To the design office,

We sell floor-care appliances to families in flats and small houses. We now want a robot that vacuums and wet-mops in one pass and maps the rooms with a laser scanner. We expect to make 200,000 a year. Factory cost should stay below 95 euros with the battery, without the dock.

It has to pass under furniture with 110 mm clear, and turn round in a 400 mm gap between chair legs. People carry it up stairs one-handed, so 4 kg dry is the limit. It must cross 20 mm door sills, drive at 0.25 m/s or more, and never go down a staircase. A hand pressing on its highest point with 50 N must leave no damage.

We want 3,500 Pa of suction at the closed inlet, at least 350 ml of dust and 180 ml of water. Rated power is 55 W, and a charge should last 2 hours. Owners must empty it, fill it and clear hair from it without tools.

Two things are fixed. The battery is the pack that we already buy: 14.4 V, 5,200 mAh, 135 x 38 x 38 mm, 400 g. The dock is also ours. It gives 20 V at up to 1.5 A through two sprung contacts, 70 mm apart, 45 mm behind the robot's nose. Their tips rise to 12 mm above the floor.

It must pass IEC 60335-1 and 60335-2-2.

We mould plastics and assemble small appliances. The line works by hand with ordinary screwdrivers, and we have no balancing machine.

Please send a proposal with your reasons, and say plainly where it falls short.

Regards,
Product management, floor care

# The design

**What the brief loads and limits**

At an expected 3.4 kg the robot weighs 33 N. The hard cases are a 20 mm sill, a hand on the top (50 N), a stair edge met at full speed, and a jammed roller. The pack holds 14.4 x 5.2 = 75 Wh, so two hours allow 37 W on average.

**1. A round body that turns on its own centre**

The drive wheels stand on the diameter, 240 mm apart. The body turns within 353 mm, measured over the bumper's rubbing rib. A square front 350 wide would swing its corners on a radius of about 247 and need 495 mm. Shrunk to the 400 mm gap, its square front could be only about 283 wide.

**2. Stacking under 110 mm**

The scanner, from its base to the top of its guard, takes 34.5 mm. Over the dust bin, whose grip ends at 74.4, it would reach 109 and block the bin. It therefore stands 80 mm ahead of centre, over the battery and main board, and the total is 97. From front to rear come caster, battery, roller, bin, fan and tank.

The chassis is one moulding that locates wheels, roller, battery, bin and tank. The upper shell closes it with eight screws. Both are flame-retardant PC-ABS, because they surround the battery and boards. Ribbed walls of 2 to 3 mm keep the mass down.

**3. Getting over a sill**

- The belly clears the floor by 10 mm. With fixed wheels, a belly resting on a 20 mm sill would leave the wheels 10 mm in the air. Each wheel therefore swings down 27 mm on an arm.
- The gearbox is the arm, so there is no separate link. It is flame-retardant, glass-filled nylon, which holds the bearing seat and gear centres.
- A spring stretched 41 mm at 0.24 N/mm pulls with about 10 N, plus up to 2 N of initial tension. Through levers of 39.5 and 66.5 mm, that puts 6 to 7 N on the wheel. This is less than the wheel's share of the weight, so on a flat floor the arms rest on their upper stops and the ride height is fixed.
- The nose, caster fork and roller guard have ramps.

**4. Wheel drive at this price**

The cost aim rules out brushless wheel motors and metal gears. A brushed 4 W motor at 5,200 rpm gives 7.3 mN m. Three moulded stages (4 x 3.75 x 3.67 = 55) raise that to 0.32 N m at 80% efficiency, against 0.15 needed. The drive's peak is 0.6 N m, or 17.6 N at the 34 mm tyre. The last mesh then carries 34 N, and its acetal pinion sees about 34 / (3.5 x 0.8 x 0.3) = 40 MPa. Acetal yields at about 65 when cool, so a short peak doesn't break it; its life in a warm gearbox has to be tested. Acetal and nylon gears alternate. A 688 ball bearing carries the axle beside the wheel.

**5. Picking up and keeping the dirt**

- The roller is 40 mm across and its blades are 144 long. It hangs in a frame that floats about 6 mm. A 12 W brushed motor through 7.6:1 gives about 0.08 N m at 1,250 rpm, against 0.05 needed. If the roller jams, the motor is cut off at 2 A.
- Two side brushes on bought 1.5 W gearmotors reach past the rim.
- Air enters the bin through a raised step. An inlet low in its front wall would need a flap to stop dirt falling out; this one holds dirt back up to its lip, and needs its flap, of 0.3 mm rubber, only for what lies higher.
- Wedges press the bin onto its gasket, and a silicone bellows joins it to the floating frame.

**6. Suction**

A 58 mm impeller at 25,000 rpm has a tip speed of 76 m/s, so density times speed squared is 6.9 kPa. The target needs half of that. The load of 0.011 N m is 29 W at the shaft, and the motor is rated at 35 W. This is the one brushless motor, since brushes would wear quickly at that speed. Air leaves through a duct, a foam and the right-hand grille.

**7. Water and mop**

The tank fills the rear segment and slides out backward. A pump feeds two nozzles that drip onto the cloth's leading edge. Two springs press the floating plate down with 2 x 0.37 x 6.9 = 5 N. More would take load from the wheels.

**8. Sensing contact, stairs and a low shelf**

- The bumper gives 3 mm onto two switches, 40 degrees either side of the nose.
- The turret stands above the bumper, so its guard also gives, by 1.5 mm, onto a switch of its own.
- Two pillars under the turret pass the main board and stand on the battery bay's roof, so a hand's load misses the board.
- The front cliff sensors look down 28 mm ahead of the caster's contact. Stopping from 0.3 m/s in that distance takes 1.6 m/s², before any reaction time.
- The scanner turns at 300 rpm by a belt. It takes power through two coils and sends data by light down its hollow axis, so no slip ring wears.

**9. Power and leads**

The charger gives up to 16.8 V x 1.5 A = 25 W. At an assumed 90% efficiency it takes 28 W, which leaves 2 W of the dock's 30 for the board; at 1.75 A it would take 33. Leads run from the board's edges along both sides of the bin. Wheel leads end 31 mm from the arm's pivot, so a full drop moves them only about 12 mm. Leads to the upper shell have loops that let it be lifted 80 mm with the plugs in.

**How the pieces are made**

- *Injection moulding*, for nearly every piece, because 200,000 a year pays for the moulds. It asks for even walls, about 0.6 degrees of draft, and slides where grilles, windows, grooves or side holes need them. Flame-retardant grades serve for motor mounts and wheel covers, ABS for wheels, and PC for the see-through pieces and the glossy top.
- *Overmoulding*: tyres, side brushes, and the impeller on its brass bush.
- *Compression moulding*: bellows, tank plug and grommet, in silicone; roller blades, in nitrile rubber cured on their core.
- *Die cutting*: foams, mop cloth, strips, the roller's rubber lip and the inlet's flap.
- *Metal*: stamped charging pads and leaf springs, blanked turret disc, headed caster stem, coiled springs.
- *Etching and reflow*: the main board and two button boards.
- *Bought*: motors, side gearmotors, bearings, pins, screws, pump, valve, hoses, filter, laser module, coils, belt, bristles, magnets, loudspeaker, sensors, switches and battery.

**Order of assembly**

1. Fit pads, pump, nozzles, sensors, loudspeaker and bumper springs to the chassis, then the caster.
2. Lay in the wheel arms and their covers, hook the springs and screw the covers down.
3. Add the roller module and side gearmotors, slide in the tank, and close the rear with its deck.
4. Build the fan on its motor. The shaft stands 0.4 mm out of the open bearing tube and rests on an anvil, so pressing on the impeller doesn't load the ball bearings. Fit fan, duct and main board.
5. Build turret, buttons, switches and scanner into the upper shell. Plug it in, lower it and screw it from below.
6. Add bin, lid, strips, front panel and bumper.
7. From below, add battery, roller guard, side brushes and mop.

For service, the bin lifts out under the lid, the tank unlatches, and the roller guard unsnaps by hand. The battery is behind two screws.

**Check against the brief**

- 400 mm gap: met, 353 mm over the body and 363 over the side brushes' arms; only their soft bristles reach further, and they bend.
- 110 mm height: met, 97.
- 4 kg: met by the expected 3.4 kg; to be weighed. There is no handle, so the one-handed carry is missed. Dropped on the stairs it can hurt someone, so a handle must be added. It must hang on the shell, as only magnets hold the lid shut, and fold flat out of the scanner's sight; room for it and its fixings have still to be worked out.
- 20 mm sill: to be tested without the mop plate; missed with it. Its runners lead in only lower strips, so the owner must take the plate off. Can you accept that, or should a motor lift the plate 10 mm, level with the belly, at a cost in money and in room in the tank and chassis?
- 0.25 m/s: met, 0.30 at 85 rpm.
- Stairs: to be tested, on wet floors too. No sensor looks down at the rear, so the robot may reverse only over floor that it has just crossed.
- 50 N on top: to be tested. The guard's roof has 1 mm before it touches the scanner's screws.
- 3,500 Pa: to be tested.
- Dust, 350 ml: to be tested. The bin has room for about 420 (500 inside, less 80 for filter and door pockets), but only about 300 of that lies below the inlet's lip, and dirt above it could fall back when the fan stops. The inlet therefore has a light flap that falls shut with the fan, so that the whole 420 can be used; its drag on the air, and whether it still shuts with 350 ml of dirt and hair in the bin, have to be tested.
- Water, 180 ml: met, about 210 (240, less 30 for the latch bay).
- 55 W: to be tested. The motors' ratings add up to 60 W, so the controller must slow the fan when the others work hard, and keep the whole robot within 55 W. This control isn't in the model yet.
- Two hours: missed at full power, 75 / 55 = 1.4 h; met only if cleaning averages 37 W. The controller must hold normal cleaning below that by slowing the fan, so that some charge is left for the way to the dock. Beside the other motors' 25 W the fan then has at most 12 W and (12 / 35)^(2/3) = 0.5 of its full suction, so 3,500 Pa can't be had for two hours; the suction left has to be tested. Is half enough for you, or may a charge last less?
- Battery and dock: met in size and place; power isn't shown. The charger's efficiency and the board's draw must be measured, and the charging current lowered if they exceed 30 W together. The pads lie 70 apart, 45 behind the nose and 9.6 above the floor, 2.4 below the free tips.
- No tools: met for bin, tank and roller; missed for the side brushes, which need a screwdriver, and for the drive wheels and caster, which come out only with the upper shell off. Brushes and caster must snap in and pull out by hand, and snaps that hold on carpet and still let go at a pull have to be worked out; whether fingers can clear the wheels with their arms hanging has to be tried.
- IEC 60335: to be tested. The motor mounts and wheel covers are close to motors and leads, where plain grades could feed a fire. They are moulded in V-0 grades, which cost more, and the wheel arms' strength in such nylon has still to be worked out.
- No balancing machine: missed in-house; an outside firm balances each impeller on its bush, before it is pressed onto the motor.
- Ordinary screwdrivers: met for the screws, which all have cross recesses. Bearings, pins and pinions also need presses, and the tank, windows, lid hinges and bin grip a plastics welder. Does your line have both?
- 95 euros: not costed. Brushed motors, moulded gears and ABS where it suffices serve it, but parts, labour and the outside balancing must be priced before release.

One more weak spot: the caster's short trail of 6.5 mm needs some floor friction to swivel, by estimate 0.23. Wet, polished tiles may give less and must be tried; if the caster drags there, its trail must grow.

The handle, the snap-in brushes and caster and any lift for the mop plate are not in the model that follows. Release waits for them, for the fan's control and the costing, and for the sum on the wheel arms' strength.

design.py (build123d, millimetres) builds the pieces and their assembly, and ends with product, the parts list, where each made piece names the folder of its shop programs. Its other words: bodies: what moves as one, the first standing still; joins: how the copies of a body hold; joints: a tree, each at 0 in the pose drawn; stops: copies that meet at the end of a range; couples: gears, screws, belts and cables; followers: pushed along until they touch; rolls: how it runs on the floor; springs: their two ends; cables: drawn only; order: each copy with the way it comes from, and how far; show: about six seconds of the product at work; along: threaded on before the wire is fixed; bends: pressed aside as the other moves; limbs: a latch, tab or flap that bends as part of its piece; yearly: how many are made in a year; spec: the ratings, loads, sizes and flows of such a product; drives: what moves each axis; tools: tool points with their payload. Part 1 of 5:

FILE: design.py
"""Lidar robot vacuum and mop, 350 x 97. x to its right, y forward, z up, origin on the floor under its centre."""

import math
from functools import cache

from build123d import *


ADD, CUT, KEEP = Mode.ADD, Mode.SUBTRACT, Mode.INTERSECT
SIDES = (-1, 1)  # left, right
FAR = 200  # beyond the robot's rim

# Mouldings and screws
WALL, THIN, RIB, DRAFT, PLAY = 2.4, 2.0, 1.6, 0.6, 0.2
BOSS, PILOT, CLEAR = 6.2, 2.3, 3.2  # for 2.9 thread-forming screws
SMALL_BOSS, SMALL_PILOT, SMALL_CLEAR = 4.8, 1.75, 2.4  # for 2.2 thread-forming screws
SWITCH_BOSS, SWITCH_PILOT = 4.2, 1.25  # for 1.6 thread-forming screws
GRIP, LIGHT_GRIP, RUN = 0.09, 0.04, 0.15  # on the diameter: a press fit, that of a knurled pin in a thin eye, a pin's running fit
MAGNET_D, MAGNET_H, LID_MAGNET_H = 8, 3, 1
LEAD_IN, SEAT = 0.3, 2.9  # chamfer at a bore's mouth; length that a bearing's or pin's seat goes without draft
TOWER, TOWER_BORE = 12, 7.6  # hollow posts, cored from below

# Skin
FOOT_R, FOOT_Z, TOP_R, TOP_Z, HEIGHT = 175, 17, 171, 78, 97
DECK_Z, DECK_TOP, LID_R = 73, 75.5, 165
SHELL_END, BUMPER_END = -6, 3
STRIP_Y, STRIP_T, LID_EDGE = (66.7, 94.3), 1.2, 65.8
NOTCH_R, NOTCH_DEPTH, NOTCH_BLEND = 60, 2.4, 30
GRILLE_Z, GRILLE_FIELD, GRILLE_H, GRILLE_SINK = 43, (11.2, 40.2), 29.5, 0.6  # angles behind the axle
SLOT_PITCH, SLOT_H = 4.8, 2.2
SLOT_STARTS, SLOT_WEBS, SLOT_ENDS = (12.1, 12.5, 13.8), ((17.7, 18.7), (23.8, 24.8)), (29.5, 29.8, 30.6)
PANEL_D, PANEL_ANGLE = 27, 35.2
BUTTON_X, BUTTON_Y, BUTTON_D, BUTTON_TOP, BUTTON_TRAVEL, BUTTON_FREE = 68.5, 79.5, 18, 76.9, 0.25, 0.3
SHELL_SEAT = 56  # where the shell's bosses stand on the chassis
SHELL_SCREWS = [(s * x, y) for s in SIDES for x, y in ((77, 126), (157.5, 18), (157.5, -22), (72, -76))]

# Lid hinge
HINGE_X, HINGE_Y, HINGE_Z, HINGE_W, HINGE_HUB, HINGE_ARC, HINGE_KEY, LID_OPEN = 118, 72.5, 73.4, 22, 4, (7.2, 11.5), 17, 91
HINGE_PIN, HINGE_PIN_L, HINGE_LAND, HINGE_BRIDGE, HINGE_SADDLE = 1.5, 40, 5.6, 5, 4.6  # on each side the pin runs under a bridge of the deck, then on a saddle
HINGE_FOOT, HINGE_SOLE, HINGE_TAIL, HINGE_SINK = 24, 3.2, 13.9, 3.6  # the foot's reach and thickness; the tail that stops the lid; how far stop and saddle hang under the deck
LID_CATCH = (0, -134)  # a pair of magnets
PANEL_PEGS = [(-80, 112), (80, 112), (0, 146)]
PEG_D, PEG_SLOT, PEG_SLOT_TURNS = 3, 4.6, (0, 0, 90)  # the outer pegs' slots lie across and the nose peg's fore and aft, so panel and shell may shrink unequally

# Turret
TURRET_Y, WELL_R, RING_R, RING_TOP, RING_BORE = 80, 51, 46, 77.5, 33
CAP_R, CAP_Z, DISC_R, DISC_T, DISC_Z, BEVEL_R = 39.5, 87.5, 33.3, 0.5, 95.6, 36
POST_R, POST_D, POST_ANGLES = 36.3, 5, (30, 150, 270)
TURRET_TRAVEL, TURRET_FINGER, TURRET_WASHER = 1.5, (7, 15, 40.9, 58), (7, 2.4, 0.8)  # the guard gives way astern; its finger's left, right, rear face and foot
TURRET_SWITCH, TURRET_LEAF, TURRET_LEAF_Z = (6.5, 33.1), (-38, 30.95), 67
PILLARS, PILLAR_D = [(-41, 82), (41, 82)], 6.4  # they carry a load on the turret past the main board to the battery bay

# Bumper
BUMPER_TRAVEL, RUB_R, RUB_Z, RUB_END = 3, 176.6, (22.6, 31.6), 11
BAND_R, BEAD_H, BEAD_END = 175.5, 4.4, 13.5  # the rubbing rib is a band with a bead along it
FRONT_WINDOW, FRONT_SLOT = (44, 21, 52, 4), (44, 4.4, 69.1, 2.1)  # width, height, middle, corner
FLANK_WINDOW, FLANK_ANGLE = (26, 30, 50, 12), 15.5
PANE_LIP = 1.5
CHIN_Y, CHIN_Z = 100, 22.3  # the lower edge rises from here to the nose, over a 20 mm sill
GUIDE_R, GUIDE_ANGLES, GUIDE_TOP, GUIDE_SWAY, KEEPER_W = 162.5, (33, 70, 110, 147), 45, 1.5, 6.6
LEAF_T, LEAF_H, LEAF_RADIUS, LEAF_ROOT, LEAF_Y, LEAF_Z, LEAF_ARM, LEAF_SET = 0.4, 8, 2.4, (7, 17), 146, 36, 42, 5
LEAF_SCREW, LEAF_HEEL, LEAF_GAP = (12, 140), 4, 3.4
FEELER_R, FEELER_ANGLE, FEELER_TOP = 160.6, 40, 70  # bumper switches
FEELER_STOP_R = 166.5  # two ribs over each switch stop the bumper before its lever bottoms
EYE_R, EYE_EAR, EYE_Z, EYE_ANGLES = (160.6, 164.6), (157.5, 61), (46, 65), (180 - FLANK_ANGLE, FLANK_ANGLE, 90)  # infrared sensors that hang behind the windows

# Chassis
FLOOR_Z, FLOOR_R, FLANGE_Z, FLANGE_R, NOSE_R, TAIL_R = 10, 151, 20, 156, 168.5, 171.8
FLOOR_T, BREAST_R, BREAST_TOP, SCREEN_R = 3, 153, 46, NOSE_R - 0.6
FLOOR_TOP, FLANGE_TOP = FLOOR_Z + FLOOR_T, FLANGE_Z + WALL
SKID_X, PROW_Z = (7, 19), 21.4  # ramps that lift the nose onto a sill
BAY_TOP, BAY_R = 48.5, 169.5
TRAY_TOP = BAY_TOP + WALL
TRAY_SCREWS = [(-120, -106), (-63, -106), (63, -106), (104, -51)]
BATTERY, BATTERY_Y, BATTERY_ROOF, HATCH_SCREW = (135, 38, 38), 95.3, 51, 75
LEAD_X, PLUG, PLUG_X, PLUG_Y, PLUG_Z, PLUG_ROOF, PLUG_EAR = -63, (10, 5.4, 24), -47.6, 60.5, 22, 36, (8, 42)  # the battery's plug, Molex Micro-Fit 3.0; its ear's reach and height
PLUG_BAY = 44  # room for two fingers and the pack's spare lead
CLIFFS = [(s * x, y, z, turn) for s in SIDES for x, y, z, turn in ((34, 158.5, FLANGE_TOP, 90 + 78 * s), (157, 36, FLANGE_TOP, 90))]  # the front pair looks down 28 ahead of the caster
CLIFF, CLIFF_EAR, DRIP_EAR, EAR_Z = (14, 7), 10, 7, 6
PAD_X, PAD_Y, PAD_W, PAD_L, PAD_T, PAD_TAB, PAD_LIP = 35, 132, 20, 16, 0.4, 5, 1.5
PAD_LEG = FLOOR_T + 1.5 * math.pi / 2 * PAD_T + PAD_LIP  # the tabs' height before they are bent
SPEAKER_AT, SPEAKER_D, SPEAKER_Z = (-141, -64), 28, 26
PUMP_AT, PUMP_EAR, PUMP_Z = (-110, -72), 25, 22
COUPLING_X, COUPLING_Z, DRIP_X, DRIP_Y, HOSE_BARB = -82, 31, 64, -90, 3.5
HOSE, CROSS_Z, JET_D = (5, 3), 13.2, 0.6  # outside and bore; the hose from nozzle to nozzle; their jets, which share the water evenly
BIN_MAGNET, TANK_MAGNET, HALL = (-68, -52), (-72, -124), (6, 2.4, 8)  # each is felt through a wall by a Hall switch
PLENUM_X, EXHAUST_Y = 52, -43
SEAL_T, SEAL_GAP = 1.5, 1  # foam gaskets of the plenum and the bin's door, free and squeezed
FOAM, FOAM_R, FOAM_ANGLE = (56, 26, 8), 158.5, 28

# Boards
PCB_T, MAIN_Z, MAIN_X, MAIN_Y = 1.6, 56.4, 80, (70, 124)
MAIN_SCREWS = [(s * x, y) for s in SIDES for x, y in ((62, 88), (50, 108))]
KEY_BOARD, KEY_Z, KEY_SCREW, TACT_H = (40, 23), 66.7, 16, 4.3
SOCKET_SIZES = {"SH": (2.6, 1.5), "GH": (2.5, 2.2), "PH": (4.4, 3), "Micro-Fit": (4.95, 2.2)}  # JST and Molex side-entry series: from the middle to the mouth, height of the wires
SOCKET_INSET = 1
SOCKETS = {  # name: the way its mouth faces, its place along that edge, series, pins. All that hangs in the upper shell plugs into the front edge
    "left wheel": (180, 91.5, "GH", 8), "left brush": (180, 106, "GH", 2), "left flank": (180, 77, "GH", 4), "left top": (90, -61.5, "GH", 10), "left cliff": (90, -47.7, "GH", 4),
    "right wheel": (0, 91.5, "GH", 8), "right brush": (0, 106, "GH", 2), "right flank": (0, 77, "GH", 4), "right top": (90, 61.5, "GH", 10), "right cliff": (90, 47.7, "GH", 4),
    "dock": (90, -37.7, "PH", 2), "lidar coil": (90, -28.5, "GH", 2), "lidar motor": (90, 27.5, "GH", 2), "nose": (90, 37, "GH", 5),
    "battery": (270, LEAD_X, "Micro-Fit", 3), "pump": (270, -48, "GH", 2), "speaker": (270, -40, "GH", 3), "presence": (270, -29, "SH", 6), "roller": (270, 49.5, "PH", 2), "fan": (270, 63, "PH", 6)}
RADIO_PLUG, ANTENNA_ANGLE, ANTENNA = (-22, 93), 180.5, (8, 44, 69)  # U.FL on the Wi-Fi module; the antenna's width, foot and top
LEAD_BEND = 3.5  # diameters

# Drive wheels. The arm's sizes run forward and up from the axle, and outward from its inner face
WHEEL_R, WHEEL_W, WHEEL_X, RIM_R, TREAD_R, LUGS = 34, 18, 120, 28, 32, 20
ARM_X, ARM_DEPTH, ARM_SLOPE, ARM_DROP = 130.5, 13, 7.5, 23.3
WHEEL_STAGES = ((0.5, 12, 48), (0.6, 12, 45), (0.8, 12, 44))  # module, pinion, wheel
WHEEL_PLANES = ((2.5, 5.5), (5.8, 8.9), (9.2, 12.7))
SHIFT, BACKLASH = 0.3, 0.08
PIVOT, PIVOT_D, PIVOT_L = (66.5, -9), 4, 60
CASE_R, MOTOR_CASE_R, HORN_W, HORN_TOP, HORN_STEP, HORN_PEG = 21.5, 14, 4, 34, (25.5, 5), 3.4
ARM_SCREWS = [(-20, 12), (27, -14.5), (53, -11.8)]
AXLE_D, AXLE_HEX, HEX_L, GEAR_PIN, GEAR_PIN_L, PIN_SEAT = 8, 6, 8, 2, 18, 2.2
BEARING_688, BEARING_6804 = (8, 16, 5, 10.6), (20, 32, 7, 23.8)  # bore, outside, width, inner ring
WELL_X, WELL_Y, COLLAR_Z = (93, 109.5, 130.5, 148), (-37.5, -27, 31, 72), 27
ROOF_Z = WHEEL_R + CASE_R
WELL_SCREWS = [(102, 10), (156, -2), (124, 79)]
SPRING_X, SPRING_Z, SPRING_POST, SPRING_D, SPRING_WIRE = 139, 64.5, -22, 6.5, 0.7
LIFT_SWITCH = (127.5, 44.3)

# Caster
CASTER_Y, CASTER_WELL, CASTER_ROOF, SOCKET_SEAT, SOCKET_TOP = 137, 17.5, 29, 38, 42  # the socket's bore is straight up to its seat's end, and drafted above
CASTER_R, CASTER_W, TRAIL, FORK_R, FORK_Z, FORK_BRIM, STEM_D, CASTER_PIN, CASTER_PIN_L = 10, 11, 6.5, 16.8, (3, 22), 13.4, 4, 2.5, 16
FORK_SOLE, FORK_LAND, FORK_NOTCH = 6, (3, 0.5), (13, 17.5)  # radius of the ramp's foot; radius and height of the thrust land; width and top of the skirt's notch

# Roller. Its gearcase's sizes run forward and up from the roller's axis, and outward from its inner face
ROLLER_Y, ROLLER_R, ROLLER_ENDS, CORE_R, BLADE_T, BLADE_TWIST, BLADES = 20, 20, (-80, 67.6), 10, 1.5, -35, 3
BRISTLE_T, BACKING, BRISTLE_INSETS, BACKING_R = 1.4, (3.6, 0.8), (1, 3), 11  # a bristle strip; width and thickness of its backing, which lies in a T-slot of the rubber
CAP_TOP = 13  # the roller's bearing cap, above the axis
DOG, DOG_PLAY, DOG_X, ROLLER_FLOAT = 10, 0.8, (58, 61.5, 66.5), 1.3  # the square that drives the roller: its tip, and its land from and to
CHAMBER_R, CHAMBER_X, SKIRT_Z = 21.5, (-86, 73), 4.5
ROLLER_STAGES, ROLLER_PLANES, ROLLER_SLOPE, ROLLER_DEPTH = ((0.8, 12, 44), (0.8, 14, 29)), ((7.4, 11.6), (2.6, 7)), 34, 12.2
FRAME_ARM, FRAME_STUB, FRAME_TOE, FRAME_FLOAT = 50, 5, 17, (-1.5, 5.5)
FRAME_LUGS, ROLLER_CASE_SCREWS = [(-13.5, 21.5), (26.6, -12.4)], [(-16.5, 6), (31, 37.5), (37, 4.5)]
ROLLER_GAP = (89.8, -9.6, 52)  # opening in the floor: half width, rear, front
THROAT, THROAT_TOP = (-34, 22, 4, 18), 47
CATCHES, CATCH_W, CATCH_OUT, HOOK_L, BARB = [(-62, -1), (48, -1), (-48, 1), (30, 1)], 12, 1.5, 12, 0.7  # x and side; staggered, so that the guard fits one way only
MOUTH_X, MOUTH_Z, MOUTH_Y = (-72, 59), 9, 18.4  # the guard's front bar is raised over this width, for crumbs
BOW_Y, BOW_H = 33, 3  # ribs on which the guard rides over a sill
LIP_T, LIP_W, LIP_ROOT, LIP_SLOPE = 0.5, 11.6, -21, 22  # a rubber dustpan lip behind the roller
BELLOWS_FOLD, BELLOWS_LIP = 50.7, 1.9  # the bin bends the lip down by so much
SADDLE_X, SADDLE_SCREW, CLAMP_T, CLAMP_HEEL = 80, 77.2, 3, 7
SADDLE_TOP = ROLLER_R + FRAME_STUB / 2 + 0.1

# Side brushes
BRUSH_X, BRUSH_Y, BRUSH_REACH, BRUSH_ARM, BRUSH_Z, BRUSH_TURN = 115, 94, 67, 33, 6.8, (139, 75)
BRISTLE_SET, BRISTLE_PRESS = 3, 0.2
BRUSH_DRIVE_TURN, BRUSH_EARS, BRUSH_EAR_Z = 160, ((28, 0), (18, 70), (18, -70)), 32

# Dust bin
BIN_X, BIN_Y, BIN_STEP, BIN_TOP = 93, (-60, -12.6, 24), 55, 70
BIN_RIM, WEDGE_X, WEDGE_Z = BIN_TOP - SEAL_GAP, 40, (32, 38)
OUTLET_X, OUTLET_Z, FILTER, PREFILTER_T = 46, (19, 44), (100, 8, 36), 3
DOOR_Y, DOOR_X, DOOR_OPEN, DOOR_CATCH_Z, DOOR_LATCH = 27, 62, 100, 56, 4.5
DOOR_LATCH_X, DOOR_TAB, FILTER_TAB = -18, 6.5, (20, 1.5, 15)
INLET_LIP, FLAP_T, FLAP_OPEN = BIN_STEP + THIN + 2.5, 0.3, 35  # the inlet's flap falls shut on its lip
POCKET_X, POCKET, GRIP_Y, GRIP_W = 24, (32, 24, 13), -28, 34  # two finger pockets, which the grip overhangs

# Fan
FAN_X, FAN_Y, EYE_D, IMPELLER_R, VANES = 10, -101, 24, 29, 9
BACK_SWELL = (1.1, 22)  # the impeller's back plate is so much thicker within the eye, and tapers out to this radius
BUSH, FAN_SHAFT = (6, 7), 3  # the impeller's brass bush: outside, length
FAN_TUBE_END, FAN_SHAFT_END = 3, 3.4  # the shaft stands out of the motor's open bearing tube, and rests on the anvil while the impeller is pressed on
VOLUTE_R, VOLUTE_STEP, FAN_ROOF, FAN_MOTOR_Z, FAN_MOTOR_SCREW = 32, 3, 61.3, 68.5, 19
FAN_EARS, DUCT_EARS = [(-38, -95), (46, -77), (-12, -146)], [(84, -92), (101, -128)]
DUCT = [(45, -143.5), (70, -143.5), (128, -100), (128, -68), (96, -68), (96, -94), (60, -121), (45, -121)]
VENT = (99, 125, -98, -71)

# Water tank
TANK_X, TANK_Y, TANK_TOP, TANK_SEAM, TANK_CORNER = 129.5, -117, 48.2, 23, 2
LATCH_W, LATCH_BAY, LATCH_Z, LATCH_FLOOR = 37, 45, 35, 26
LATCH_BACK, LATCH_GUIDE, LATCH_POST, LATCH_END, LATCH_TRAVEL = -162, -157, -155.2, -148.7, 2.5
HOOK_X, HOOK_RUN, HOOK_SLACK = 7, 6, 0.8  # the latch's two hooks, their lead-in's length, their room in the deck
FILL_AT, FILL_D, FILL_TAB, RAIL_X, RAIL_END, TONGUE, DIP = (70, -134), 14, 13, 20, -148, 1, 14

# Mop: it floats under the tank on two springs
MOP_R, MOP_Y, CLOTH_T, MOP_POSTS, MOP_FLOAT = 147, -85, 3, [(-48, -126), (48, -126)], (-1.5, 2)
MOP_SPRING, MOP_POST_D, MOP_SLEEVE_Z = (8.4, 0.5, FOOT_Z - CLOTH_T - WALL), 12.6, 10  # outside, wire, fitted length
MOP_SPIGOT = (7.7, 5.3, 1.3)  # outside, bore and height of the spigot that grips a spring's end coil
MOP_HOOK_X, MOP_HOOK_W, MOP_HOOK_SPRING, MOP_LEDGE_Z = 64, 6, 7.2, 11.5
RAMP_HEEL, RAMP_TOP, RUNNER_X, RUNNER_TIP = 1.6, 8, 85, (-66.6, 12.6)  # a ramp leads a sill under the cloth; its two runners go on up into the chassis

# Lidar
LIDAR_Z, LIDAR_R, LIDAR_EAR, LIDAR_MOTOR, BELT_Z, BELT_D = 62.5, 36, 30, 50, 68.6, 2
PLATTER_Z, PULLEY_R, HOOD_R, HOOD_TOP, LENS_Z, LENS_X = 72, (30.4, 6.5), 30, 90.8, 82.5, 12
HOOD_SCREWS, OPTIC_SCREWS, HEAD_TURN, COIL_LEAD, COIL_ANGLE = [(-18, -14), (18, -14)], [(-10, -3), (10, -3)], 95, 23, 100
CODE_R, CODE_Z, CODE_TEETH = (5.3, 6.7), (74.6, 77.4), 12  # a fixed ring of teeth in the hollow axis, by which the head reads its angle


# ---------------------------------------------------------------- sketches and features that recur

def polar(r, angle, centre=(0, 0)):
    return centre[0] + r * math.cos(math.radians(angle)), centre[1] + r * math.sin(math.radians(angle))


def both(points):
    """The points, and their mirror images on the left."""
    return [(s * x, y) for s in SIDES for x, y in points]


def skin_r(z):
    return TOP_R + (FOOT_R - TOP_R) * (TOP_Z - z) / (TOP_Z - FOOT_Z)


def discs(d, *points):
    with BuildSketch() as sketch:
        with Locations(*(points or [(0, 0)])):
            Circle(d / 2)
    return sketch.sketch


def rect(x0, x1, y0, y1, r=0):
    with BuildSketch() as sketch:
        with Locations(((x0 + x1) / 2, (y0 + y1) / 2)):
            if r:
                RectangleRounded(abs(x1 - x0), abs(y1 - y0), r)
            else:
                Rectangle(abs(x1 - x0), abs(y1 - y0))
    return sketch.sketch


def rects(w, h, points, r=0):
    return Sketch([rect(x - w / 2, x + w / 2, y - h / 2, y + h / 2, r).face() for x, y in points])


def outline(points, r=0, grow=0):
    with BuildSketch() as sketch:
        Polygon(*points, align=None)
        if r:
            fillet(sketch.vertices(), r)
        if grow:
            offset(amount=grow, kind=Kind.ARC if r else Kind.INTERSECTION)
    return sketch.sketch


def hexagon(flats):
    with BuildSketch() as sketch:
        RegularPolygon(flats / 2, 6, major_radius=False)
    return sketch.sketch


def hull(*circles):
    """The outline of a band drawn round circles (centre, radius), listed anticlockwise."""
    pairs = list(zip(circles, circles[1:] + circles[:1]))
    normals = [math.degrees(math.atan2(b[1] - a[1], b[0] - a[0]) - math.acos((ra - rb) / math.dist(a, b))) for (a, ra), (b, rb) in pairs]
    with BuildSketch() as sketch:
        with BuildLine():
            for ((a, ra), (b, rb)), before, after in zip(pairs, normals[-1:] + normals, normals):
                ThreePointArc(polar(ra, before, a), polar(ra, before + (after - before) % 360 / 2, a), polar(ra, after, a))
                Line(polar(ra, after, a), polar(rb, after, b))
        make_face()
    return sketch.sketch


def drafted(sketch, z0, z1, draft=DRAFT, plane=Plane.XY):
    """Solids that have the sketch's size at z0 and narrow toward z1."""
    height, solids = abs(z1 - z0), []
    for face in sketch.faces():
        rim = face.edges()
        if not draft:
            solid = Solid.extrude(face, (0, 0, height))
        elif len(rim) == 1:
            solid = Solid.make_cone(rim[0].radius, rim[0].radius - height * math.tan(math.radians(draft)), height, Plane(rim[0].arc_center, x_dir=(-3, -4, 0)))
        else:
            solid = Solid.extrude_taper(face if face.normal_at().Z > 0 else -face, (0, 0, height), draft)
        solids.append((solid if z1 > z0 else solid.mirror(Plane.XY)).moved(plane.offset(z0).location))
    return solids


def pad(sketch, z0, z1, mode=ADD, draft=DRAFT, plane=Plane.XY):
    """A drafted boss, rib or pocket."""
    add(drafted(sketch, z0, z1, draft, plane), mode=mode)


def plate(sketch, z0, z1, mode=ADD, plane=Plane.XY):
    """A straight extrusion: plates, holes and seats."""
    extrude(plane.offset(min(z0, z1)) * sketch, amount=abs(z1 - z0), dir=plane.z_dir, mode=mode)


def cored(d, mouth, floor, points=((0, 0),), grips=False):
    """Drafted holes with a lead-in. A screw's pilot has its size near the mouth; a seat that grips ends straight, at its size."""
    r, way, slope = d / 2, math.copysign(1, floor - mouth), math.tan(math.radians(2 * DRAFT if grips else DRAFT))
    wide = r + slope * (abs(floor - mouth) - LEAD_IN - SEAT if grips else SEAT)
    end = [(r, floor - way * SEAT), (r, floor)] if grips else [(wide - slope * (abs(floor - mouth) - LEAD_IN), floor)]
    hole = Solid.revolve(Plane.XZ * outline([(0, mouth), (wide + LEAD_IN, mouth), (wide, mouth + way * LEAD_IN), *end, (0, floor)]).face(), 360, Axis.Z)
    return [hole.translate((x, y, 0)) for x, y in points]


def bore(*sizes, **words):
    add(cored(*sizes, **words), mode=CUT)


def fence(outer, inner, z0, z1):
    """A wall between two outlines that stands on z0, drafted on both faces."""
    add(drafted(outer, z0, z1)[0].cut(*drafted(inner, z1, z0)))


def turned(points, mode=ADD, at=(0, 0)):
    """A profile of (radius, z), revolved about the upright axis through at."""
    revolve(Plane((*at, 0), x_dir=(1, 0, 0), z_dir=(0, -1, 0)) * outline(points), Axis((*at, 0), (0, 0, 1)), mode=mode)


def skin(off, z0, z1):
    """The cone of the side wall, off further out."""
    return Solid.make_cone(skin_r(z0) + off, skin_r(z1) + off, z1 - z0, Plane.XY.offset(z0))


def ring_wall(r, angles, z0, z1):
    """A curved, drafted wall about the robot's axis that stands on z0, between two angles."""
    taper = abs(z1 - z0) * math.tan(math.radians(DRAFT))
    ring = Solid.revolve(Plane.XZ * outline([(r - WALL, z0), (r, z0), (r - taper, z1), (r - WALL + taper, z1)]).face(), 360, Axis.Z)
    return ring & drafted(outline([(0, 0), *(polar(2 * FAR, a) for a in angles)]), z0, z1)[0]


def facing(angle):
    """An upright plane through the robot's axis that looks outward at that angle."""
    return Plane((0, 0, 0), x_dir=(*polar(1, angle + 90), 0), z_dir=(*polar(1, angle), 0))


def other_hand(part, about=Plane.YZ):
    with BuildPart() as twin:
        add(part)
        mirror(about=about, mode=Mode.REPLACE)
    return twin.part


def teeth(module, count, shift, turn=0):
    """A 20 degree involute wheel with a tooth at the angle turn."""
    pitch, pressure = module * count / 2, math.radians(20)
    base, tip, root = pitch * math.cos(pressure), pitch + module * (1 + shift), pitch - module * (1.25 - shift)
    half = (module * (math.pi / 2 + 2 * shift * math.tan(pressure)) - BACKLASH) / 2 / pitch + math.tan(pressure) - pressure
    radii = (max(base, root), (max(base, root) + tip) / 2, tip)
    flank = [(r, math.degrees(half - math.tan(math.acos(base / r)) + math.acos(base / r))) for r in radii]
    edges = []
    for k in range(count):
        middle, foot = turn + 360 * k / count, flank[0][1]
        rise, fall = ([polar(r, middle + s * a) for r, a in flank] for s in SIDES)
        edges += [Edge.make_three_point_arc(*rise), Edge.make_line(rise[2], fall[2]), Edge.make_three_point_arc(*fall[::-1])]
        edges.append(Edge.make_line(polar(root, middle + foot), polar(root, middle + 360 / count - foot)))
        if root < base:
            edges += [Edge.make_line(polar(root, middle - foot), rise[0]), Edge.make_line(fall[0], polar(root, middle + foot))]
    return Face(Wire(edges))


def centres(stages, slope):
    """Where the motor, the cluster gears and the output lie, the output at the origin."""
    gaps = [module * (pinion + wheel) / 2 for module, pinion, wheel in stages]
    return [polar(sum(gaps[k:]), slope) for k in range(len(gaps) + 1)]


WHEEL_TRAIN, ROLLER_TRAIN = centres(WHEEL_STAGES, ARM_SLOPE), centres(ROLLER_STAGES, ROLLER_SLOPE)
GUIDES = [polar(GUIDE_R, a) for a in GUIDE_ANGLES]
POSTS = [polar(POST_R, a) for a in POST_ANGLES]
LIDAR_SCREWS = both([(LIDAR_EAR, -LIDAR_EAR), (LIDAR_EAR, LIDAR_EAR)])
BRUSH_SCREWS = both([polar(r, BRUSH_DRIVE_TURN + a, (BRUSH_X, BRUSH_Y)) for r, a in BRUSH_EARS])
PUMP_SCREWS = [(PUMP_AT[0], PUMP_AT[1] + s * PUMP_EAR) for s in SIDES]
COUPLING_SCREW = (COUPLING_X - 9, TANK_Y + 9)
KEY_SCREWS = both([(BUTTON_X + s * KEY_SCREW, BUTTON_Y) for s in SIDES])
FAN_MOTOR_SCREWS = [polar(FAN_MOTOR_SCREW, a) for a in (30, 150, 270)]
PIVOT_Y, PIVOT_Z, FRAME_Y = PIVOT[0], WHEEL_R + PIVOT[1], ROLLER_Y + FRAME_ARM
SWITCH_PITCH, SWITCH_HOLE, SWITCH_T = 6.5, 2, 5.8  # subminiature microswitch 13 x 6
DRIPS = both([(DRIP_X, DRIP_Y)])
EARS = [(polar(CLIFF_EAR, turn, (x, y)), z) for x, y, z, turn in CLIFFS] + [(polar(DRIP_EAR, 90, at), FLOOR_TOP) for at in DRIPS]  # screws of the cliff sensors and the nozzles, and their floor
EYE_SCREWS = [polar(EYE_EAR[0], a) for a in EYE_ANGLES]
PLUG_SCREW = (PLUG_X, PLUG_Y + PLUG_EAR[0])


def socket_mouth(name):
    way, along, _, _ = SOCKETS[name]
    return {0: (MAIN_X - SOCKET_INSET, along), 90: (along, MAIN_Y[1] - SOCKET_INSET), 180: (SOCKET_INSET - MAIN_X, along), 270: (along, MAIN_Y[0] + SOCKET_INSET)}[way]


def switch_holes(at, turn):
    """Where a microswitch has its screw and its peg."""
    return [polar(s * SWITCH_PITCH / 2, turn, at) for s in SIDES]


def magnet_seat(points, mouth, floor):
    plate(discs(MAGNET_D + 0.1, *points), mouth, floor, CUT)


# ---------------------------------------------------------------- upper shell, lid and turret

def aft(angle):
    """The y of the side wall at the grille's height, so many degrees behind the axle."""
    return polar(skin_r(GRILLE_Z), -angle)[1]


def grille_field(grow=0):
    """The sunken field round the grille and the round panel, as seen from the side."""
    front, rear = GRILLE_FIELD
    with BuildSketch() as field:
        with Locations((aft(front + 4.8), GRILLE_Z)):
            Ellipse(aft(front) - aft(front + 4.8) + grow, GRILLE_H / 2 + grow)
        with Locations((aft(PANEL_ANGLE), GRILLE_Z)):
            Ellipse(aft(PANEL_ANGLE) - aft(rear) + grow, GRILLE_H / 2 + grow)
        add(rect(aft(PANEL_ANGLE), aft(front + 4.8), GRILLE_Z - GRILLE_H / 2 - grow, GRILLE_Z + GRILLE_H / 2 + grow))
    return field.sketch


def grille_slots():
    slots = []
    for row in range(-2, 3):
        z, ends = GRILLE_Z + row * SLOT_PITCH, [SLOT_STARTS[abs(row)], *SLOT_WEBS[0], *SLOT_WEBS[1], SLOT_ENDS[abs(row)]]
        slots += [rect(aft(a), aft(b), z - SLOT_H / 2, z + SLOT_H / 2, 0.9).face() for a, b in zip(ends[::2], ends[1::2])]
    return Sketch(slots)


def finger_notch():
    """A dip in the rim under the lid's swell, as seen from astern."""
    with BuildSketch() as notch:
        add(discs(2 * NOTCH_R, (0, TOP_Z - NOTCH_DEPTH + NOTCH_R)) + rect(-FAR, FAR, TOP_Z + 0.05, FAR + TOP_Z))
        fillet([corner for corner in notch.vertices() if abs(corner.X) < NOTCH_R], NOTCH_BLEND)
    return notch.sketch


def tank_mouth():
    """The tank's opening: its sides lean by the draft, and its upper corners are round."""
    half, foot = TANK_X + 0.9, FOOT_Z - 2 * TANK_CORNER
    lean = (BAY_TOP - foot) * math.tan(math.radians(DRAFT))
    return drafted(outline([(-half, foot), (half, foot), (half - lean, BAY_TOP), (lean - half, BAY_TOP)], TANK_CORNER), -TANK_Y - 10, FAR, 0, Plane.XZ)[0]


STOP_EDGE, TRAY_FLOOR = -HINGE_ARC[1] - 0.5, DECK_TOP - HINGE_SOLE - 0.3


def hinge_slots(rear, front, grow=0):
    """Room for the lid's hinges, from so far behind their pins to so far ahead."""
    return rects(HINGE_W + 2 * (PLAY + grow), front - rear, both([(HINGE_X, HINGE_Y + (rear + front) / 2)]))


def feeler(s):
    return polar(FEELER_R, 90 - s * FEELER_ANGLE)


FEELER_SCREWS, FEELER_PEGS = zip(*[switch_holes(feeler(s), -s * FEELER_ANGLE) for s in SIDES], switch_holes(TURRET_SWITCH, 0))


def beside_hinges(near, far, width):
    """Strips along the lid's pins, from so far to so far beside each hinge."""
    return rects(far - near, width, both([(HINGE_X + s * (HINGE_W / 2 + (near + far) / 2), HINGE_Y) for s in SIDES]))


def guard_notches():
    """The guard's three bosses slide in these notches of the deck's bore, about the turret's axis."""
    r, (x, y), (_, rear) = POST_D / 2 + PLAY, POSTS[0], POSTS[2]
    front = [rect(s * (x - 9), s * (x + r), y - TURRET_TRAVEL - POST_D / 2, y + POST_D / 2, 1).face() for s in SIDES]
    return Sketch([*front, rect(-r, r, rear - TURRET_TRAVEL - r, rear + 6, 1).face()])


def peg_slots():
    """The outer two set the front panel fore and aft and square; the one at the nose centres it."""
    with BuildSketch() as slots:
        for at, turn in zip(PANEL_PEGS, PEG_SLOT_TURNS):
            with Locations(at):
                SlotOverall(PEG_SLOT, PEG_D + PLAY, rotation=turn)
    return slots.sketch


@cache
def make_upper_shell():
    rear, _, front = BIN_Y
    hinges = both([(HINGE_X, HINGE_Y)])
    with BuildPart() as shell:
        add(skin(0, FOOT_Z, TOP_Z))
        fillet(shell.edges().group_by(Axis.Z)[-1], 0.8)
        add(skin(-WALL, FOOT_Z, DECK_Z), mode=CUT)
        plate(discs(2 * (TOP_R - WALL)), DECK_TOP, TOP_Z, CUT)
        pad(rect(-FAR, FAR, SHELL_END - 0.3, FAR), TOP_Z, FOOT_Z, CUT)  # the bumper's half
        plate(discs(2 * LID_R), DECK_Z, DECK_TOP)
        add(tank_mouth(), mode=CUT)
        plate(finger_notch(), LID_R, FAR, CUT, Plane.XZ)
        plate(discs(2 * RING_BORE, (0, TURRET_Y)), DECK_Z, DECK_TOP, CUT)
        # Under the lid: the bin's opening with its collar, stiffening ribs, bosses and the hinges' saddles
        pad(rects(THIN, front - rear, both([(BIN_X + 2, (front + rear) / 2)])), DECK_Z, DECK_Z - 12)
        pad(rect(-DOOR_X + 12, DOOR_X - 12, front + 1, front + 1 + THIN), DECK_Z, DECK_Z - 12)
        pad(rects(THIN, 42, both([(22, 140)])), DECK_Z, DECK_Z - 1.5)
        pad(rect(-66, 66, -152, -150), DECK_Z, DECK_Z - 7)
        pad(rects(THIN, 76, both([(40, -112)])) + rects(THIN, 60, both([(116, -76)])), DECK_Z, DECK_Z - 5)
        for angles in ((31, 45), (55, 70), (110, 125), (135, 149), (81, 99)):  # the skirt behind the bumper
            add(ring_wall(LID_R - 0.2, angles, DECK_Z, DECK_Z - 6))
        plate(rect(-BIN_X - 1, BIN_X + 1, rear - 3.4, front + 1, 3), DECK_Z, DECK_TOP, CUT)
        plate(rects(18, 12, both([(DOOR_X - 1, front + 1)]), 2), DECK_Z, DECK_TOP, CUT)
        plate(rects(14, 2 * DOOR_TAB, [(DOOR_LATCH_X, rear - 3.4)], 2), DECK_Z, DECK_TOP, CUT)
        lidar = [(x, y + TURRET_Y) for x, y in LIDAR_SCREWS]
        for points, d, pilot, foot in ((SHELL_SCREWS, BOSS, PILOT, SHELL_SEAT), (lidar, BOSS, PILOT, LIDAR_Z + THIN), (KEY_SCREWS, SMALL_BOSS, SMALL_PILOT, KEY_Z + PCB_T),
                                       (EYE_SCREWS, SMALL_BOSS, SMALL_PILOT, EYE_EAR[1] + THIN), ([TURRET_LEAF], SMALL_BOSS, SMALL_PILOT, TURRET_LEAF_Z)):
            pad(discs(d + 0.4, *points), DECK_TOP - 0.2, foot)
            bore(pilot, foot, DECK_Z + 0.7, points)
        add([drafted(rect(EYE_R[0] - RIB, EYE_R[0] + 0.04, -5, 5), DECK_Z, EYE_EAR[1] + THIN)[0].rotate(Axis.Z, a) for a in EYE_ANGLES])  # they keep the sensors from turning
        pad(discs(PILLAR_D, *PILLARS), DECK_Z, BATTERY_ROOF + WALL)
        pad(discs(PILLAR_D - 3.6, *PILLARS), BATTERY_ROOF + WALL, DECK_Z - 6, CUT)
        plate(Pos(0, TURRET_Y) * guard_notches(), DECK_Z, DECK_TOP, CUT)
        plate(rect(TURRET_FINGER[0] - 0.5, TURRET_FINGER[1] + 0.5, TURRET_FINGER[2] - TURRET_TRAVEL - 0.4, TURRET_FINGER[2] + WALL + 0.5), DECK_Z, DECK_TOP, CUT)
        pad(rects(HINGE_W + 2 * (HINGE_BRIDGE + HINGE_SADDLE), HINGE_PIN + 4.4, hinges), DECK_Z, DECK_Z - HINGE_SINK)
        pad(hinge_slots(-HINGE_FOOT - 3.4, STOP_EDGE + 1, WALL), DECK_Z, DECK_Z - HINGE_SINK)  # a tray under each foot, whose edge stops the lid
        plate(hinge_slots(STOP_EDGE, 7.2), DECK_Z - HINGE_SINK, DECK_TOP, CUT)
        plate(hinge_slots(-HINGE_FOOT - 1, STOP_EDGE), TRAY_FLOOR, DECK_TOP, CUT)
        inner, outer, r = HINGE_W / 2 + HINGE_BRIDGE, HINGE_W / 2 + HINGE_BRIDGE + HINGE_SADDLE, (HINGE_PIN + RUN) / 2
        saddle, bridge = (hull(((HINGE_Y, HINGE_Z), r), ((HINGE_Y, z), r + 0.1)) for z in (TOP_Z, DECK_Z - 2 * HINGE_SINK))
        for s in SIDES:  # grooves that are open above and below by turns shut the pin in; the last is its way in
            for groove, x0, x1 in ((saddle, -outer, -inner), (bridge, -inner, inner), (saddle, inner, outer), (bridge, outer, LID_R - HINGE_X - 10)):
                plate(groove, s * (HINGE_X + x0), s * (HINGE_X + x1), CUT, Plane.YZ)
        pad(discs(SWITCH_BOSS, *FEELER_SCREWS, *FEELER_PEGS), DECK_Z, FEELER_TOP)
        ribs = drafted(rects(FEELER_STOP_R - FEELER_R, THIN, switch_holes(((FEELER_R + FEELER_STOP_R) / 2, 0), 90)), DECK_Z, FEELER_TOP)
        add([rib.rotate(Axis.Z, 90 - s * FEELER_ANGLE) for s in SIDES for rib in ribs])  # the bumper's upper stops
        pad(discs(SWITCH_HOLE - RUN, *FEELER_PEGS), FEELER_TOP, FEELER_TOP - 3)
        bore(SWITCH_PILOT, FEELER_TOP, DECK_TOP, FEELER_SCREWS)
        pad(discs(MAGNET_D + 4, LID_CATCH), DECK_Z, DECK_TOP - MAGNET_H - RIB)
        magnet_seat([LID_CATCH], DECK_TOP, DECK_TOP - MAGNET_H)
        plate(discs(BUTTON_D + 2 * PLAY, *both([(BUTTON_X, BUTTON_Y)])), DECK_Z, DECK_TOP, CUT)
        plate(peg_slots(), DECK_Z, DECK_TOP, CUT)
        rind = skin(2, FOOT_Z, TOP_Z).cut(skin(-GRILLE_SINK, FOOT_Z, TOP_Z))
        add([rind & drafted(grille_field(), s * 120, s * FAR, 0, Plane.YZ)[0] for s in SIDES], mode=CUT)
        add([slot for s in SIDES for slot in drafted(grille_slots(), s * 140, s * FAR, 0, Plane.YZ)], mode=CUT)
    return shell.part


def top_disc(y0, y1):
    """The part of the glossy top between y0 and y1, clear of the turret's well."""
    with BuildSketch() as sketch:
        Circle(LID_R)
        add(rect(-FAR, FAR, y0, y1), mode=KEEP)
        add(discs(2 * WELL_R, (0, TURRET_Y)), mode=CUT)
    return sketch.sketch


@cache
def make_lid():
    swell, rise, ball = 13, 1.8, 48
    with BuildPart() as lid:
        plate(top_disc(-FAR, LID_EDGE), DECK_TOP, TOP_Z)
        chamfer(lid.faces().sort_by(Axis.Z)[-1].edges(), 0.6)
        for top, mode in ((TOP_Z, ADD), (DECK_TOP, CUT)):  # the swell that the finger lifts
            dome = Solid.make_sphere(ball, Plane((0, -LID_R, top + rise - ball), z_dir=(1, 0, 0), x_dir=(0, 0, -1)))
            add(dome & Solid.make_cylinder(LID_R + (-0.6 if mode == ADD else swell), 4, Plane.XY.offset(top)), mode=mode)
        plate(rects(HINGE_W - 1, 1.2, both([(HINGE_X, HINGE_Y - HINGE_KEY)])), DECK_TOP - 0.7, DECK_TOP)  # tongues that locate the hinges
        magnet_seat([LID_CATCH], DECK_TOP, DECK_TOP + LID_MAGNET_H)
    return lid.part


@cache
def make_front_panel():
    with BuildPart() as panel:
        plate(top_disc(STRIP_Y[1] + PLAY, FAR), DECK_TOP, TOP_Z)
        chamfer(panel.faces().sort_by(Axis.Z)[-1].edges(), 0.6)
        plate(discs(PEG_D, *PANEL_PEGS), DECK_Z, DECK_TOP)  # locating pegs
    return panel.part


def strip_outline():
    with BuildSketch() as sketch:
        add(top_disc(*STRIP_Y))
        add(rect(0, FAR, 0, FAR), mode=KEEP)
        add(discs(BUTTON_D + 2 * PLAY, (BUTTON_X, BUTTON_Y)), mode=CUT)
    return sketch.sketch


@cache
def make_strip():
    with BuildPart() as strip:
        plate(strip_outline(), 0, STRIP_T)
    return strip.part


@cache
def make_lid_hinge():
    """A gooseneck about the origin, x forward and y up."""
    inner, outer = HINGE_ARC
    under, half, heel = DECK_TOP - HINGE_Z, HINGE_W / 2 - PLAY, HINGE_Z - DECK_Z + HINGE_SINK
    with BuildPart() as hinge:
        with BuildSketch(mode=Mode.PRIVATE) as neck:
            Circle(outer)
            Circle(inner, mode=CUT)
            add(rect(-outer, 0, -outer, under), mode=KEEP)
            add(outline([(0, -outer), (HINGE_HUB, -outer), (HINGE_HUB / 2, 0), (-1, 0), (-0.6, -inner)]))  # spoke
            add(Rot(0, 0, LID_OPEN - 90) * outline([(0, -7), (0, -outer), (heel, -outer), (heel, -HINGE_TAIL), (heel + WALL, -HINGE_TAIL), (heel + WALL, -9), (1, -3)]))  # tail
            Circle(HINGE_HUB / 2)
            add(rect(-HINGE_FOOT, -inner - 1, under - HINGE_SOLE, under))
            add(rects(1.3, 1.6, [(-HINGE_KEY, under)]), mode=CUT)
        for s in SIDES:
            pad(neck.sketch, 0, s * half)
            pad(discs(2.8, (2.6, -8.8)), s * half, 0, CUT)  # cores out the tail
            pad(discs(HINGE_PIN + 0.2), s * half, s * HINGE_LAND / 2, CUT)  # leads the pin's knurl to the land that grips it
        plate(discs(HINGE_PIN - LIGHT_GRIP), -half, half, CUT)
    return hinge.part


@cache
def make_button():
    r, top, brim, foot = BUTTON_D / 2, BUTTON_TOP - DECK_Z, -BUTTON_FREE, KEY_Z + PCB_T + TACT_H - DECK_Z
    with BuildPart() as button:
        turned([(0, top), (r - 1.6, top), (r - 1.3, top - 0.3), (r - 1, top), (r - 0.4, top), (r - 0.05, top - 0.4), (r, brim), (r + 1.5, brim), (r + 1.5, brim - 1), (r - 1.5, brim - 1),
                (r - 1.6, top - 1.7), (1.3, top - 1.7), (1.2, foot), (0, foot)])
    return button.part


@cache
def make_turret_guard():
    under = DISC_Z - THIN
    with BuildPart() as guard:
        turned([(0, under), (CAP_R - 2.2, under), (CAP_R - THIN, CAP_Z), (CAP_R + 0.1, CAP_Z), (CAP_R - 0.1, HEIGHT), (BEVEL_R, HEIGHT),
                (DISC_R + PLAY, DISC_Z + DISC_T), (DISC_R + PLAY, DISC_Z), (0, DISC_Z)])
        fillet(guard.edges().group_by(Axis.Z)[-1].sort_by(SortBy.RADIUS)[-1], 1.2)
        post = Solid.make_cone(POST_D / 2 - 0.02, POST_D / 2 + 0.15, under - RING_TOP, Plane((POST_R, 0, RING_TOP)))
        add([post.rotate(Axis.Z, a) for a in POST_ANGLES])
        bore(SMALL_PILOT, RING_TOP, under, POSTS)
    return guard.part

@cache
def make_turret_ring():
    """It carries the guard and slides on the deck."""
    left, right, rear, foot = TURRET_FINGER
    with BuildPart() as ring:
        turned([(RING_BORE, DECK_TOP), (RING_R, DECK_TOP), (RING_R, RING_TOP - 0.6), (RING_R - 0.6, RING_TOP), (RING_BORE, RING_TOP)])
        plate(discs(POST_D, *POSTS), DECK_Z - PLAY, DECK_TOP)
        seat = POST_D / 2 + 0.1
        for at in POSTS:  # flared feet, which locate the guard's posts
            turned([(seat, RING_TOP), (seat + 0.7, RING_TOP), (seat + 0.55, RING_TOP + 0.5), (seat + 0.5, RING_TOP + 1.2), (seat + 0.05, RING_TOP + 1.2)], at=at)
        plate(discs(SMALL_CLEAR, *POSTS), DECK_Z - PLAY, RING_TOP, CUT)
        pad(rect(left, right, rear - TURRET_Y, rear - TURRET_Y + WALL), DECK_TOP, foot)
    return ring.part


@cache
def make_turret_disc():
    with BuildPart() as disc:
        plate(discs(2 * DISC_R), 0, DISC_T)
    return disc.part


@cache
def make_side_panel():
    """Looks along +x."""
    with BuildPart() as panel:
        add(skin(0.5, FOOT_Z, TOP_Z).rotate(Axis.Z, 180))
        add(skin(-GRILLE_SINK, FOOT_Z, TOP_Z).rotate(Axis.Z, 180), mode=CUT)
        plate(discs(PANEL_D, (0, GRILLE_Z)), 0, FAR, KEEP, Plane.YZ)
        chamfer(panel.faces().filter_by(GeomType.CONE).sort_by(Axis.X)[-1].edges(), 0.5)
    return panel.part


# ---------------------------------------------------------------- bumper

def window(size, middle=0, grow=0):
    w, h, z, r = size
    return rect(middle - w / 2 - grow, middle + w / 2 + grow, z - h / 2 - grow, z + h / 2 + grow, r + grow)


FLANK_Y = polar(skin_r(FLANK_WINDOW[2]), FLANK_ANGLE)[1]
WINDOWS = [(FRONT_WINDOW, 0, 90), (FRONT_SLOT, 0, 90), (FLANK_WINDOW, FLANK_Y, 0), (FLANK_WINDOW, -FLANK_Y, 180)]  # size, middle, the way it is cored


def guide_rib(reach, foot, grow=0):
    return drafted(rect(GUIDE_R - 0.5, reach, -1.3 - grow, 1.3 + grow), TOP_Z, foot)[0]


def rubbing_rib(reach, high, end):
    """A rib round the bumper with sloping flanks and round ends; the mould parts along its crest."""
    crest, half, root = sum(RUB_Z) / 2, high / 2, skin_r(RUB_Z[1]) - 0.6
    with BuildPart() as rib:
        turned([(root, crest - half), (reach - 0.7, crest - half + 0.3), (reach - 0.1, crest - half + 1.1), (reach, crest), (reach - 0.1, crest + half - 1.1), (reach - 0.7, crest + half - 0.3), (root, crest + half)])
        plate(hull(((end + half, crest), half + 0.1), ((FAR, crest), half + 0.1)), -FAR, FAR, KEEP, Plane.YZ)
    return rib.part


@cache
def make_bumper():
    low, high = RUB_Z
    crest = (low + high) / 2
    with BuildPart() as bumper:
        turned([(skin_r(low) - WALL, low), (skin_r(low) - WALL + 0.1, FOOT_Z), (skin_r(crest) - 0.12, FOOT_Z), (skin_r(crest), crest), (TOP_R, TOP_Z), (TOP_R - WALL, TOP_Z)])
        fillet(bumper.edges().group_by(Axis.Z)[-1].sort_by(SortBy.RADIUS)[-1], 0.8)
        pad(rect(-FAR, FAR, -FAR, BUMPER_END + 0.3), TOP_Z, FOOT_Z, CUT)
        plate(outline([(CHIN_Y, FOOT_Z), (RUB_R, FOOT_Z), (RUB_R, CHIN_Z)]), -FAR, FAR, CUT, Plane.YZ)
        add([rubbing_rib(BAND_R, high - low, RUB_END), rubbing_rib(RUB_R, BEAD_H, BEAD_END)])
        for size, middle, angle in WINDOWS:
            plate(window(size, middle), 150, FAR, CUT, facing(angle))
        # Guide bosses on ribs
        with BuildPart(mode=Mode.PRIVATE) as rib:
            add(guide_rib(FAR, low))
            turned([(GUIDE_R, low), (skin_r(low) - 1, low), (TOP_R - 1, TOP_Z - 1), (TOP_R - WALL, TOP_Z - 1), (TOP_R - 3.6, GUIDE_TOP + 2), (GUIDE_R, GUIDE_TOP - 3)], KEEP)
        add([rib.part.rotate(Axis.Z, a) for a in GUIDE_ANGLES])
        pad(discs(BOSS + 0.5, *GUIDES), GUIDE_TOP, FLANGE_Z - PLAY)
        bore(PILOT, FLANGE_Z - PLAY, GUIDE_TOP - THIN, GUIDES)
    return bumper.part


def pane(middle, *sizes):
    """Window panes on one backing lip that is welded to the bumper's inside. Looks along +x."""
    w = max(size[0] for size in sizes)
    z0, z1 = sizes[0][2] - sizes[0][1] / 2, sizes[-1][2] + sizes[-1][1] / 2
    cones = [skin(off, FOOT_Z, TOP_Z).rotate(Axis.Z, 180) for off in (0, -WALL, -WALL - 1.1)]
    with BuildPart() as part:
        add(cones[1].cut(cones[2]) & drafted(window((w, z1 - z0, (z0 + z1) / 2, sizes[-1][3]), middle, PANE_LIP), 0, FAR, 0, Plane.YZ)[0])
        for size in sizes:
            glass = (cones[0].cut(cones[1]) & drafted(window(size, middle, -PLAY), 0, FAR, 0, Plane.YZ)[0]).solid()
            add(glass.chamfer(0.4, None, glass.faces().filter_by(GeomType.CONE).sort_by(Axis.X)[-1].edges()))
    return part.part


@cache
def make_front_window():
    return pane(0, FRONT_WINDOW, FRONT_SLOT)


@cache
def make_right_flank_window():
    return pane(FLANK_Y, FLANK_WINDOW)


@cache
def make_left_flank_window():
    return other_hand(make_right_flank_window())


@cache
def make_bumper_keeper():
    """A retaining strip under the chassis's flange, from one guide boss to the next."""
    ends = [s * (GUIDE_ANGLES[1] - GUIDE_ANGLES[0]) / 2 for s in SIDES]
    with BuildPart() as keeper:
        with BuildSketch():
            SlotArc(Edge.make_three_point_arc(polar(GUIDE_R, ends[0]), (GUIDE_R, 0), polar(GUIDE_R, ends[1])), KEEPER_W)
            add(discs(CLEAR, *[polar(GUIDE_R, a) for a in ends]), mode=CUT)
        extrude(amount=THIN)
    return keeper.part


@cache
def make_right_leaf():
    """An upright leaf spring on a foot; origin under its screw."""
    x0, x1 = (x - LEAF_SCREW[0] for x in LEAF_ROOT)
    y, r, t = LEAF_Y - LEAF_SCREW[1], LEAF_RADIUS, LEAF_T
    with BuildPart() as leaf:
        with BuildSketch(Plane.YZ.offset(x0)):
            add(discs(2 * (r + t), (y - r, r + t)))
            add(discs(2 * r, (y - r, r + t)), mode=CUT)
            add(rect(y - r, y + t, 0, r + t), mode=KEEP)
            add(rect(-LEAF_HEEL, y - r, 0, t))
            add(rect(y, y + t, r + t, LEAF_GAP + LEAF_H))
        extrude(amount=x1 - x0)
        bend = (x1 + 1, y + t + r)
        inner, outer = polar(r, LEAF_SET - 90, bend), polar(r + t, LEAF_SET - 90, bend)
        with BuildSketch(Plane.XY.offset(LEAF_GAP)):
            with BuildLine():
                Polyline((bend[0], y + t), (x1, y + t), (x1, y), (bend[0], y))
                RadiusArc((bend[0], y), outer, -(r + t))
                Polyline(outer, polar(LEAF_ARM, LEAF_SET, outer), polar(LEAF_ARM, LEAF_SET, inner), inner)
                RadiusArc(inner, (bend[0], y + t), r)
            make_face()
        extrude(amount=LEAF_H, dir=(0, 0, 1))
        plate(discs(SMALL_CLEAR), 0, t, CUT)
    return leaf.part


@cache
def make_left_leaf():
    return other_hand(make_right_leaf())


# ---------------------------------------------------------------- chassis

def well_plan(s=1, grow=0):
    """The room that a wheel, its gearbox and its motor swing in."""
    (x0, x1, x2, x3), (y0, y1, y2, y3) = WELL_X, WELL_Y
    return outline([(s * x, y) for x, y in ((x1, y0), (x2, y0), (x2, y1), (x3, y1), (x3, y3), (x0, y3), (x0, y2), (x1, y2))][::s], 2.8, grow)


def battery_plan(grow=0):
    w, d = BATTERY[0] / 2 + 1.3 + grow, BATTERY[1] / 2 + 0.9 + grow
    return rect(-w, w, BATTERY_Y - d, BATTERY_Y + d, 2 + grow)


def plug_plan(grow=0):
    """The pocket behind the battery in which its plug is reached."""
    return rect(PLUG_X - PLUG_BAY / 2 - grow, PLUG_X + PLUG_BAY / 2 + grow, PLUG_Y - 3.9 - grow, BATTERY_Y - 15, 1.5 + grow)


def plenum_plan(grow=0):
    """The gasket on the plenum's walls."""
    x, rear, front = PLENUM_X + WALL / 2, TANK_Y + 0.6 + WALL / 2, BIN_Y[0] - 1.4
    return rect(-x - 2 - grow, x + 2 + grow, rear - 1.5 - grow, front + 3 * grow, 1) - rect(2 + grow - x, x - 2 - grow, rear + 1.5 + grow, 0, 1)


def prow():
    """The room under the skids."""
    return drafted(outline([(FLOOR_R, FLOOR_Z - 1), (FAR, FLOOR_Z - 1), (FAR, PROW_Z), (NOSE_R, PROW_Z), (FLOOR_R, FLOOR_Z)]), -2 * SKID_X[1], 2 * SKID_X[1], 0, Plane.YZ)[0]


def skids():
    ribs = drafted(rects(WALL, 26, both([(x, NOSE_R - 12) for x in SKID_X])), FLANGE_Z + 1, FLOOR_Z)
    return [rib & underside(1) & drafted(discs(2 * NOSE_R - 0.4), FLANGE_Z + 1, FLOOR_Z)[0] for rib in ribs]


def underside(deep):
    """The room under the chassis, and so deep into its floor."""
    profile = [(0, -FAR), (2 * FAR, -FAR), (2 * FAR, FLANGE_Z + deep), (FLANGE_R - 0.6 * deep, FLANGE_Z + deep), (FLOOR_R - 0.6 * deep, FLOOR_Z + deep), (0, FLOOR_Z + deep)]
    return Solid.revolve(Plane.XZ * outline(profile).face(), 360, Axis.Z)


def tunnels(grow=0, short=0):
    """Channels in the underside, each with its ceiling: one for the hose between the nozzles, two for the mop's runners. Their roofs end short of them."""
    hose = rects(2 * (DRIP_X - 4 - short), HOSE[0] + 0.4 + 2 * grow, [(0, DRIP_Y)]), CROSS_Z + HOSE[0] / 2 + PLAY
    return [hose, *[(rect(x - 2.5 - grow, x + 2.5 + grow, TANK_Y - 2 + short, RUNNER_TIP[0] + 1 + grow), RUNNER_TIP[1] + MOP_FLOAT[1] + 0.4) for x in (-RUNNER_X, RUNNER_X)]]


def pockets(grow=0):
    """What is cored from below: battery bay, its plug and its cover's ears, caster well, towers, tunnels and the roller's saddles."""
    plans = [(battery_plan(grow), BATTERY_ROOF), (plug_plan(grow), PLUG_ROOF), (discs(2 * (CASTER_WELL + grow), (0, CASTER_Y)), CASTER_ROOF), (discs(TOWER_BORE + 2 * grow, *SHELL_SCREWS), SHELL_SEAT - WALL),
             (discs(TOWER_BORE - 1.6 + 2 * grow, *TRAY_SCREWS), BAY_TOP - 10), (rects(4 + 2 * grow, 5 + 2 * grow, both([(SADDLE_X, FRAME_Y - 0.5)])), ROLLER_R - 4),
             (rects(14 + 2 * grow, 8.5 + 2 * grow, both([(HATCH_SCREW - 2.6, BATTERY_Y)]), 4), FLOOR_Z + 2 * THIN), *tunnels(grow)]
    return [pocket for plan, top in plans for pocket in drafted(plan, FLOOR_Z - 1, top + grow)]


def guide_slot():
    """It centres the bumper in front, and lets it give sideways as it is pushed in."""
    r = BOSS / 2 + PLAY
    return hull(((0, -PLAY), r), *[((s * GUIDE_SWAY, PLAY - BUMPER_TRAVEL), r) for s in SIDES])


def tank_bay(floor):
    return drafted(rect(-2 * FAR, 2 * FAR, -2 * FAR, TANK_Y + 0.3), FLANGE_TOP, floor)[0]
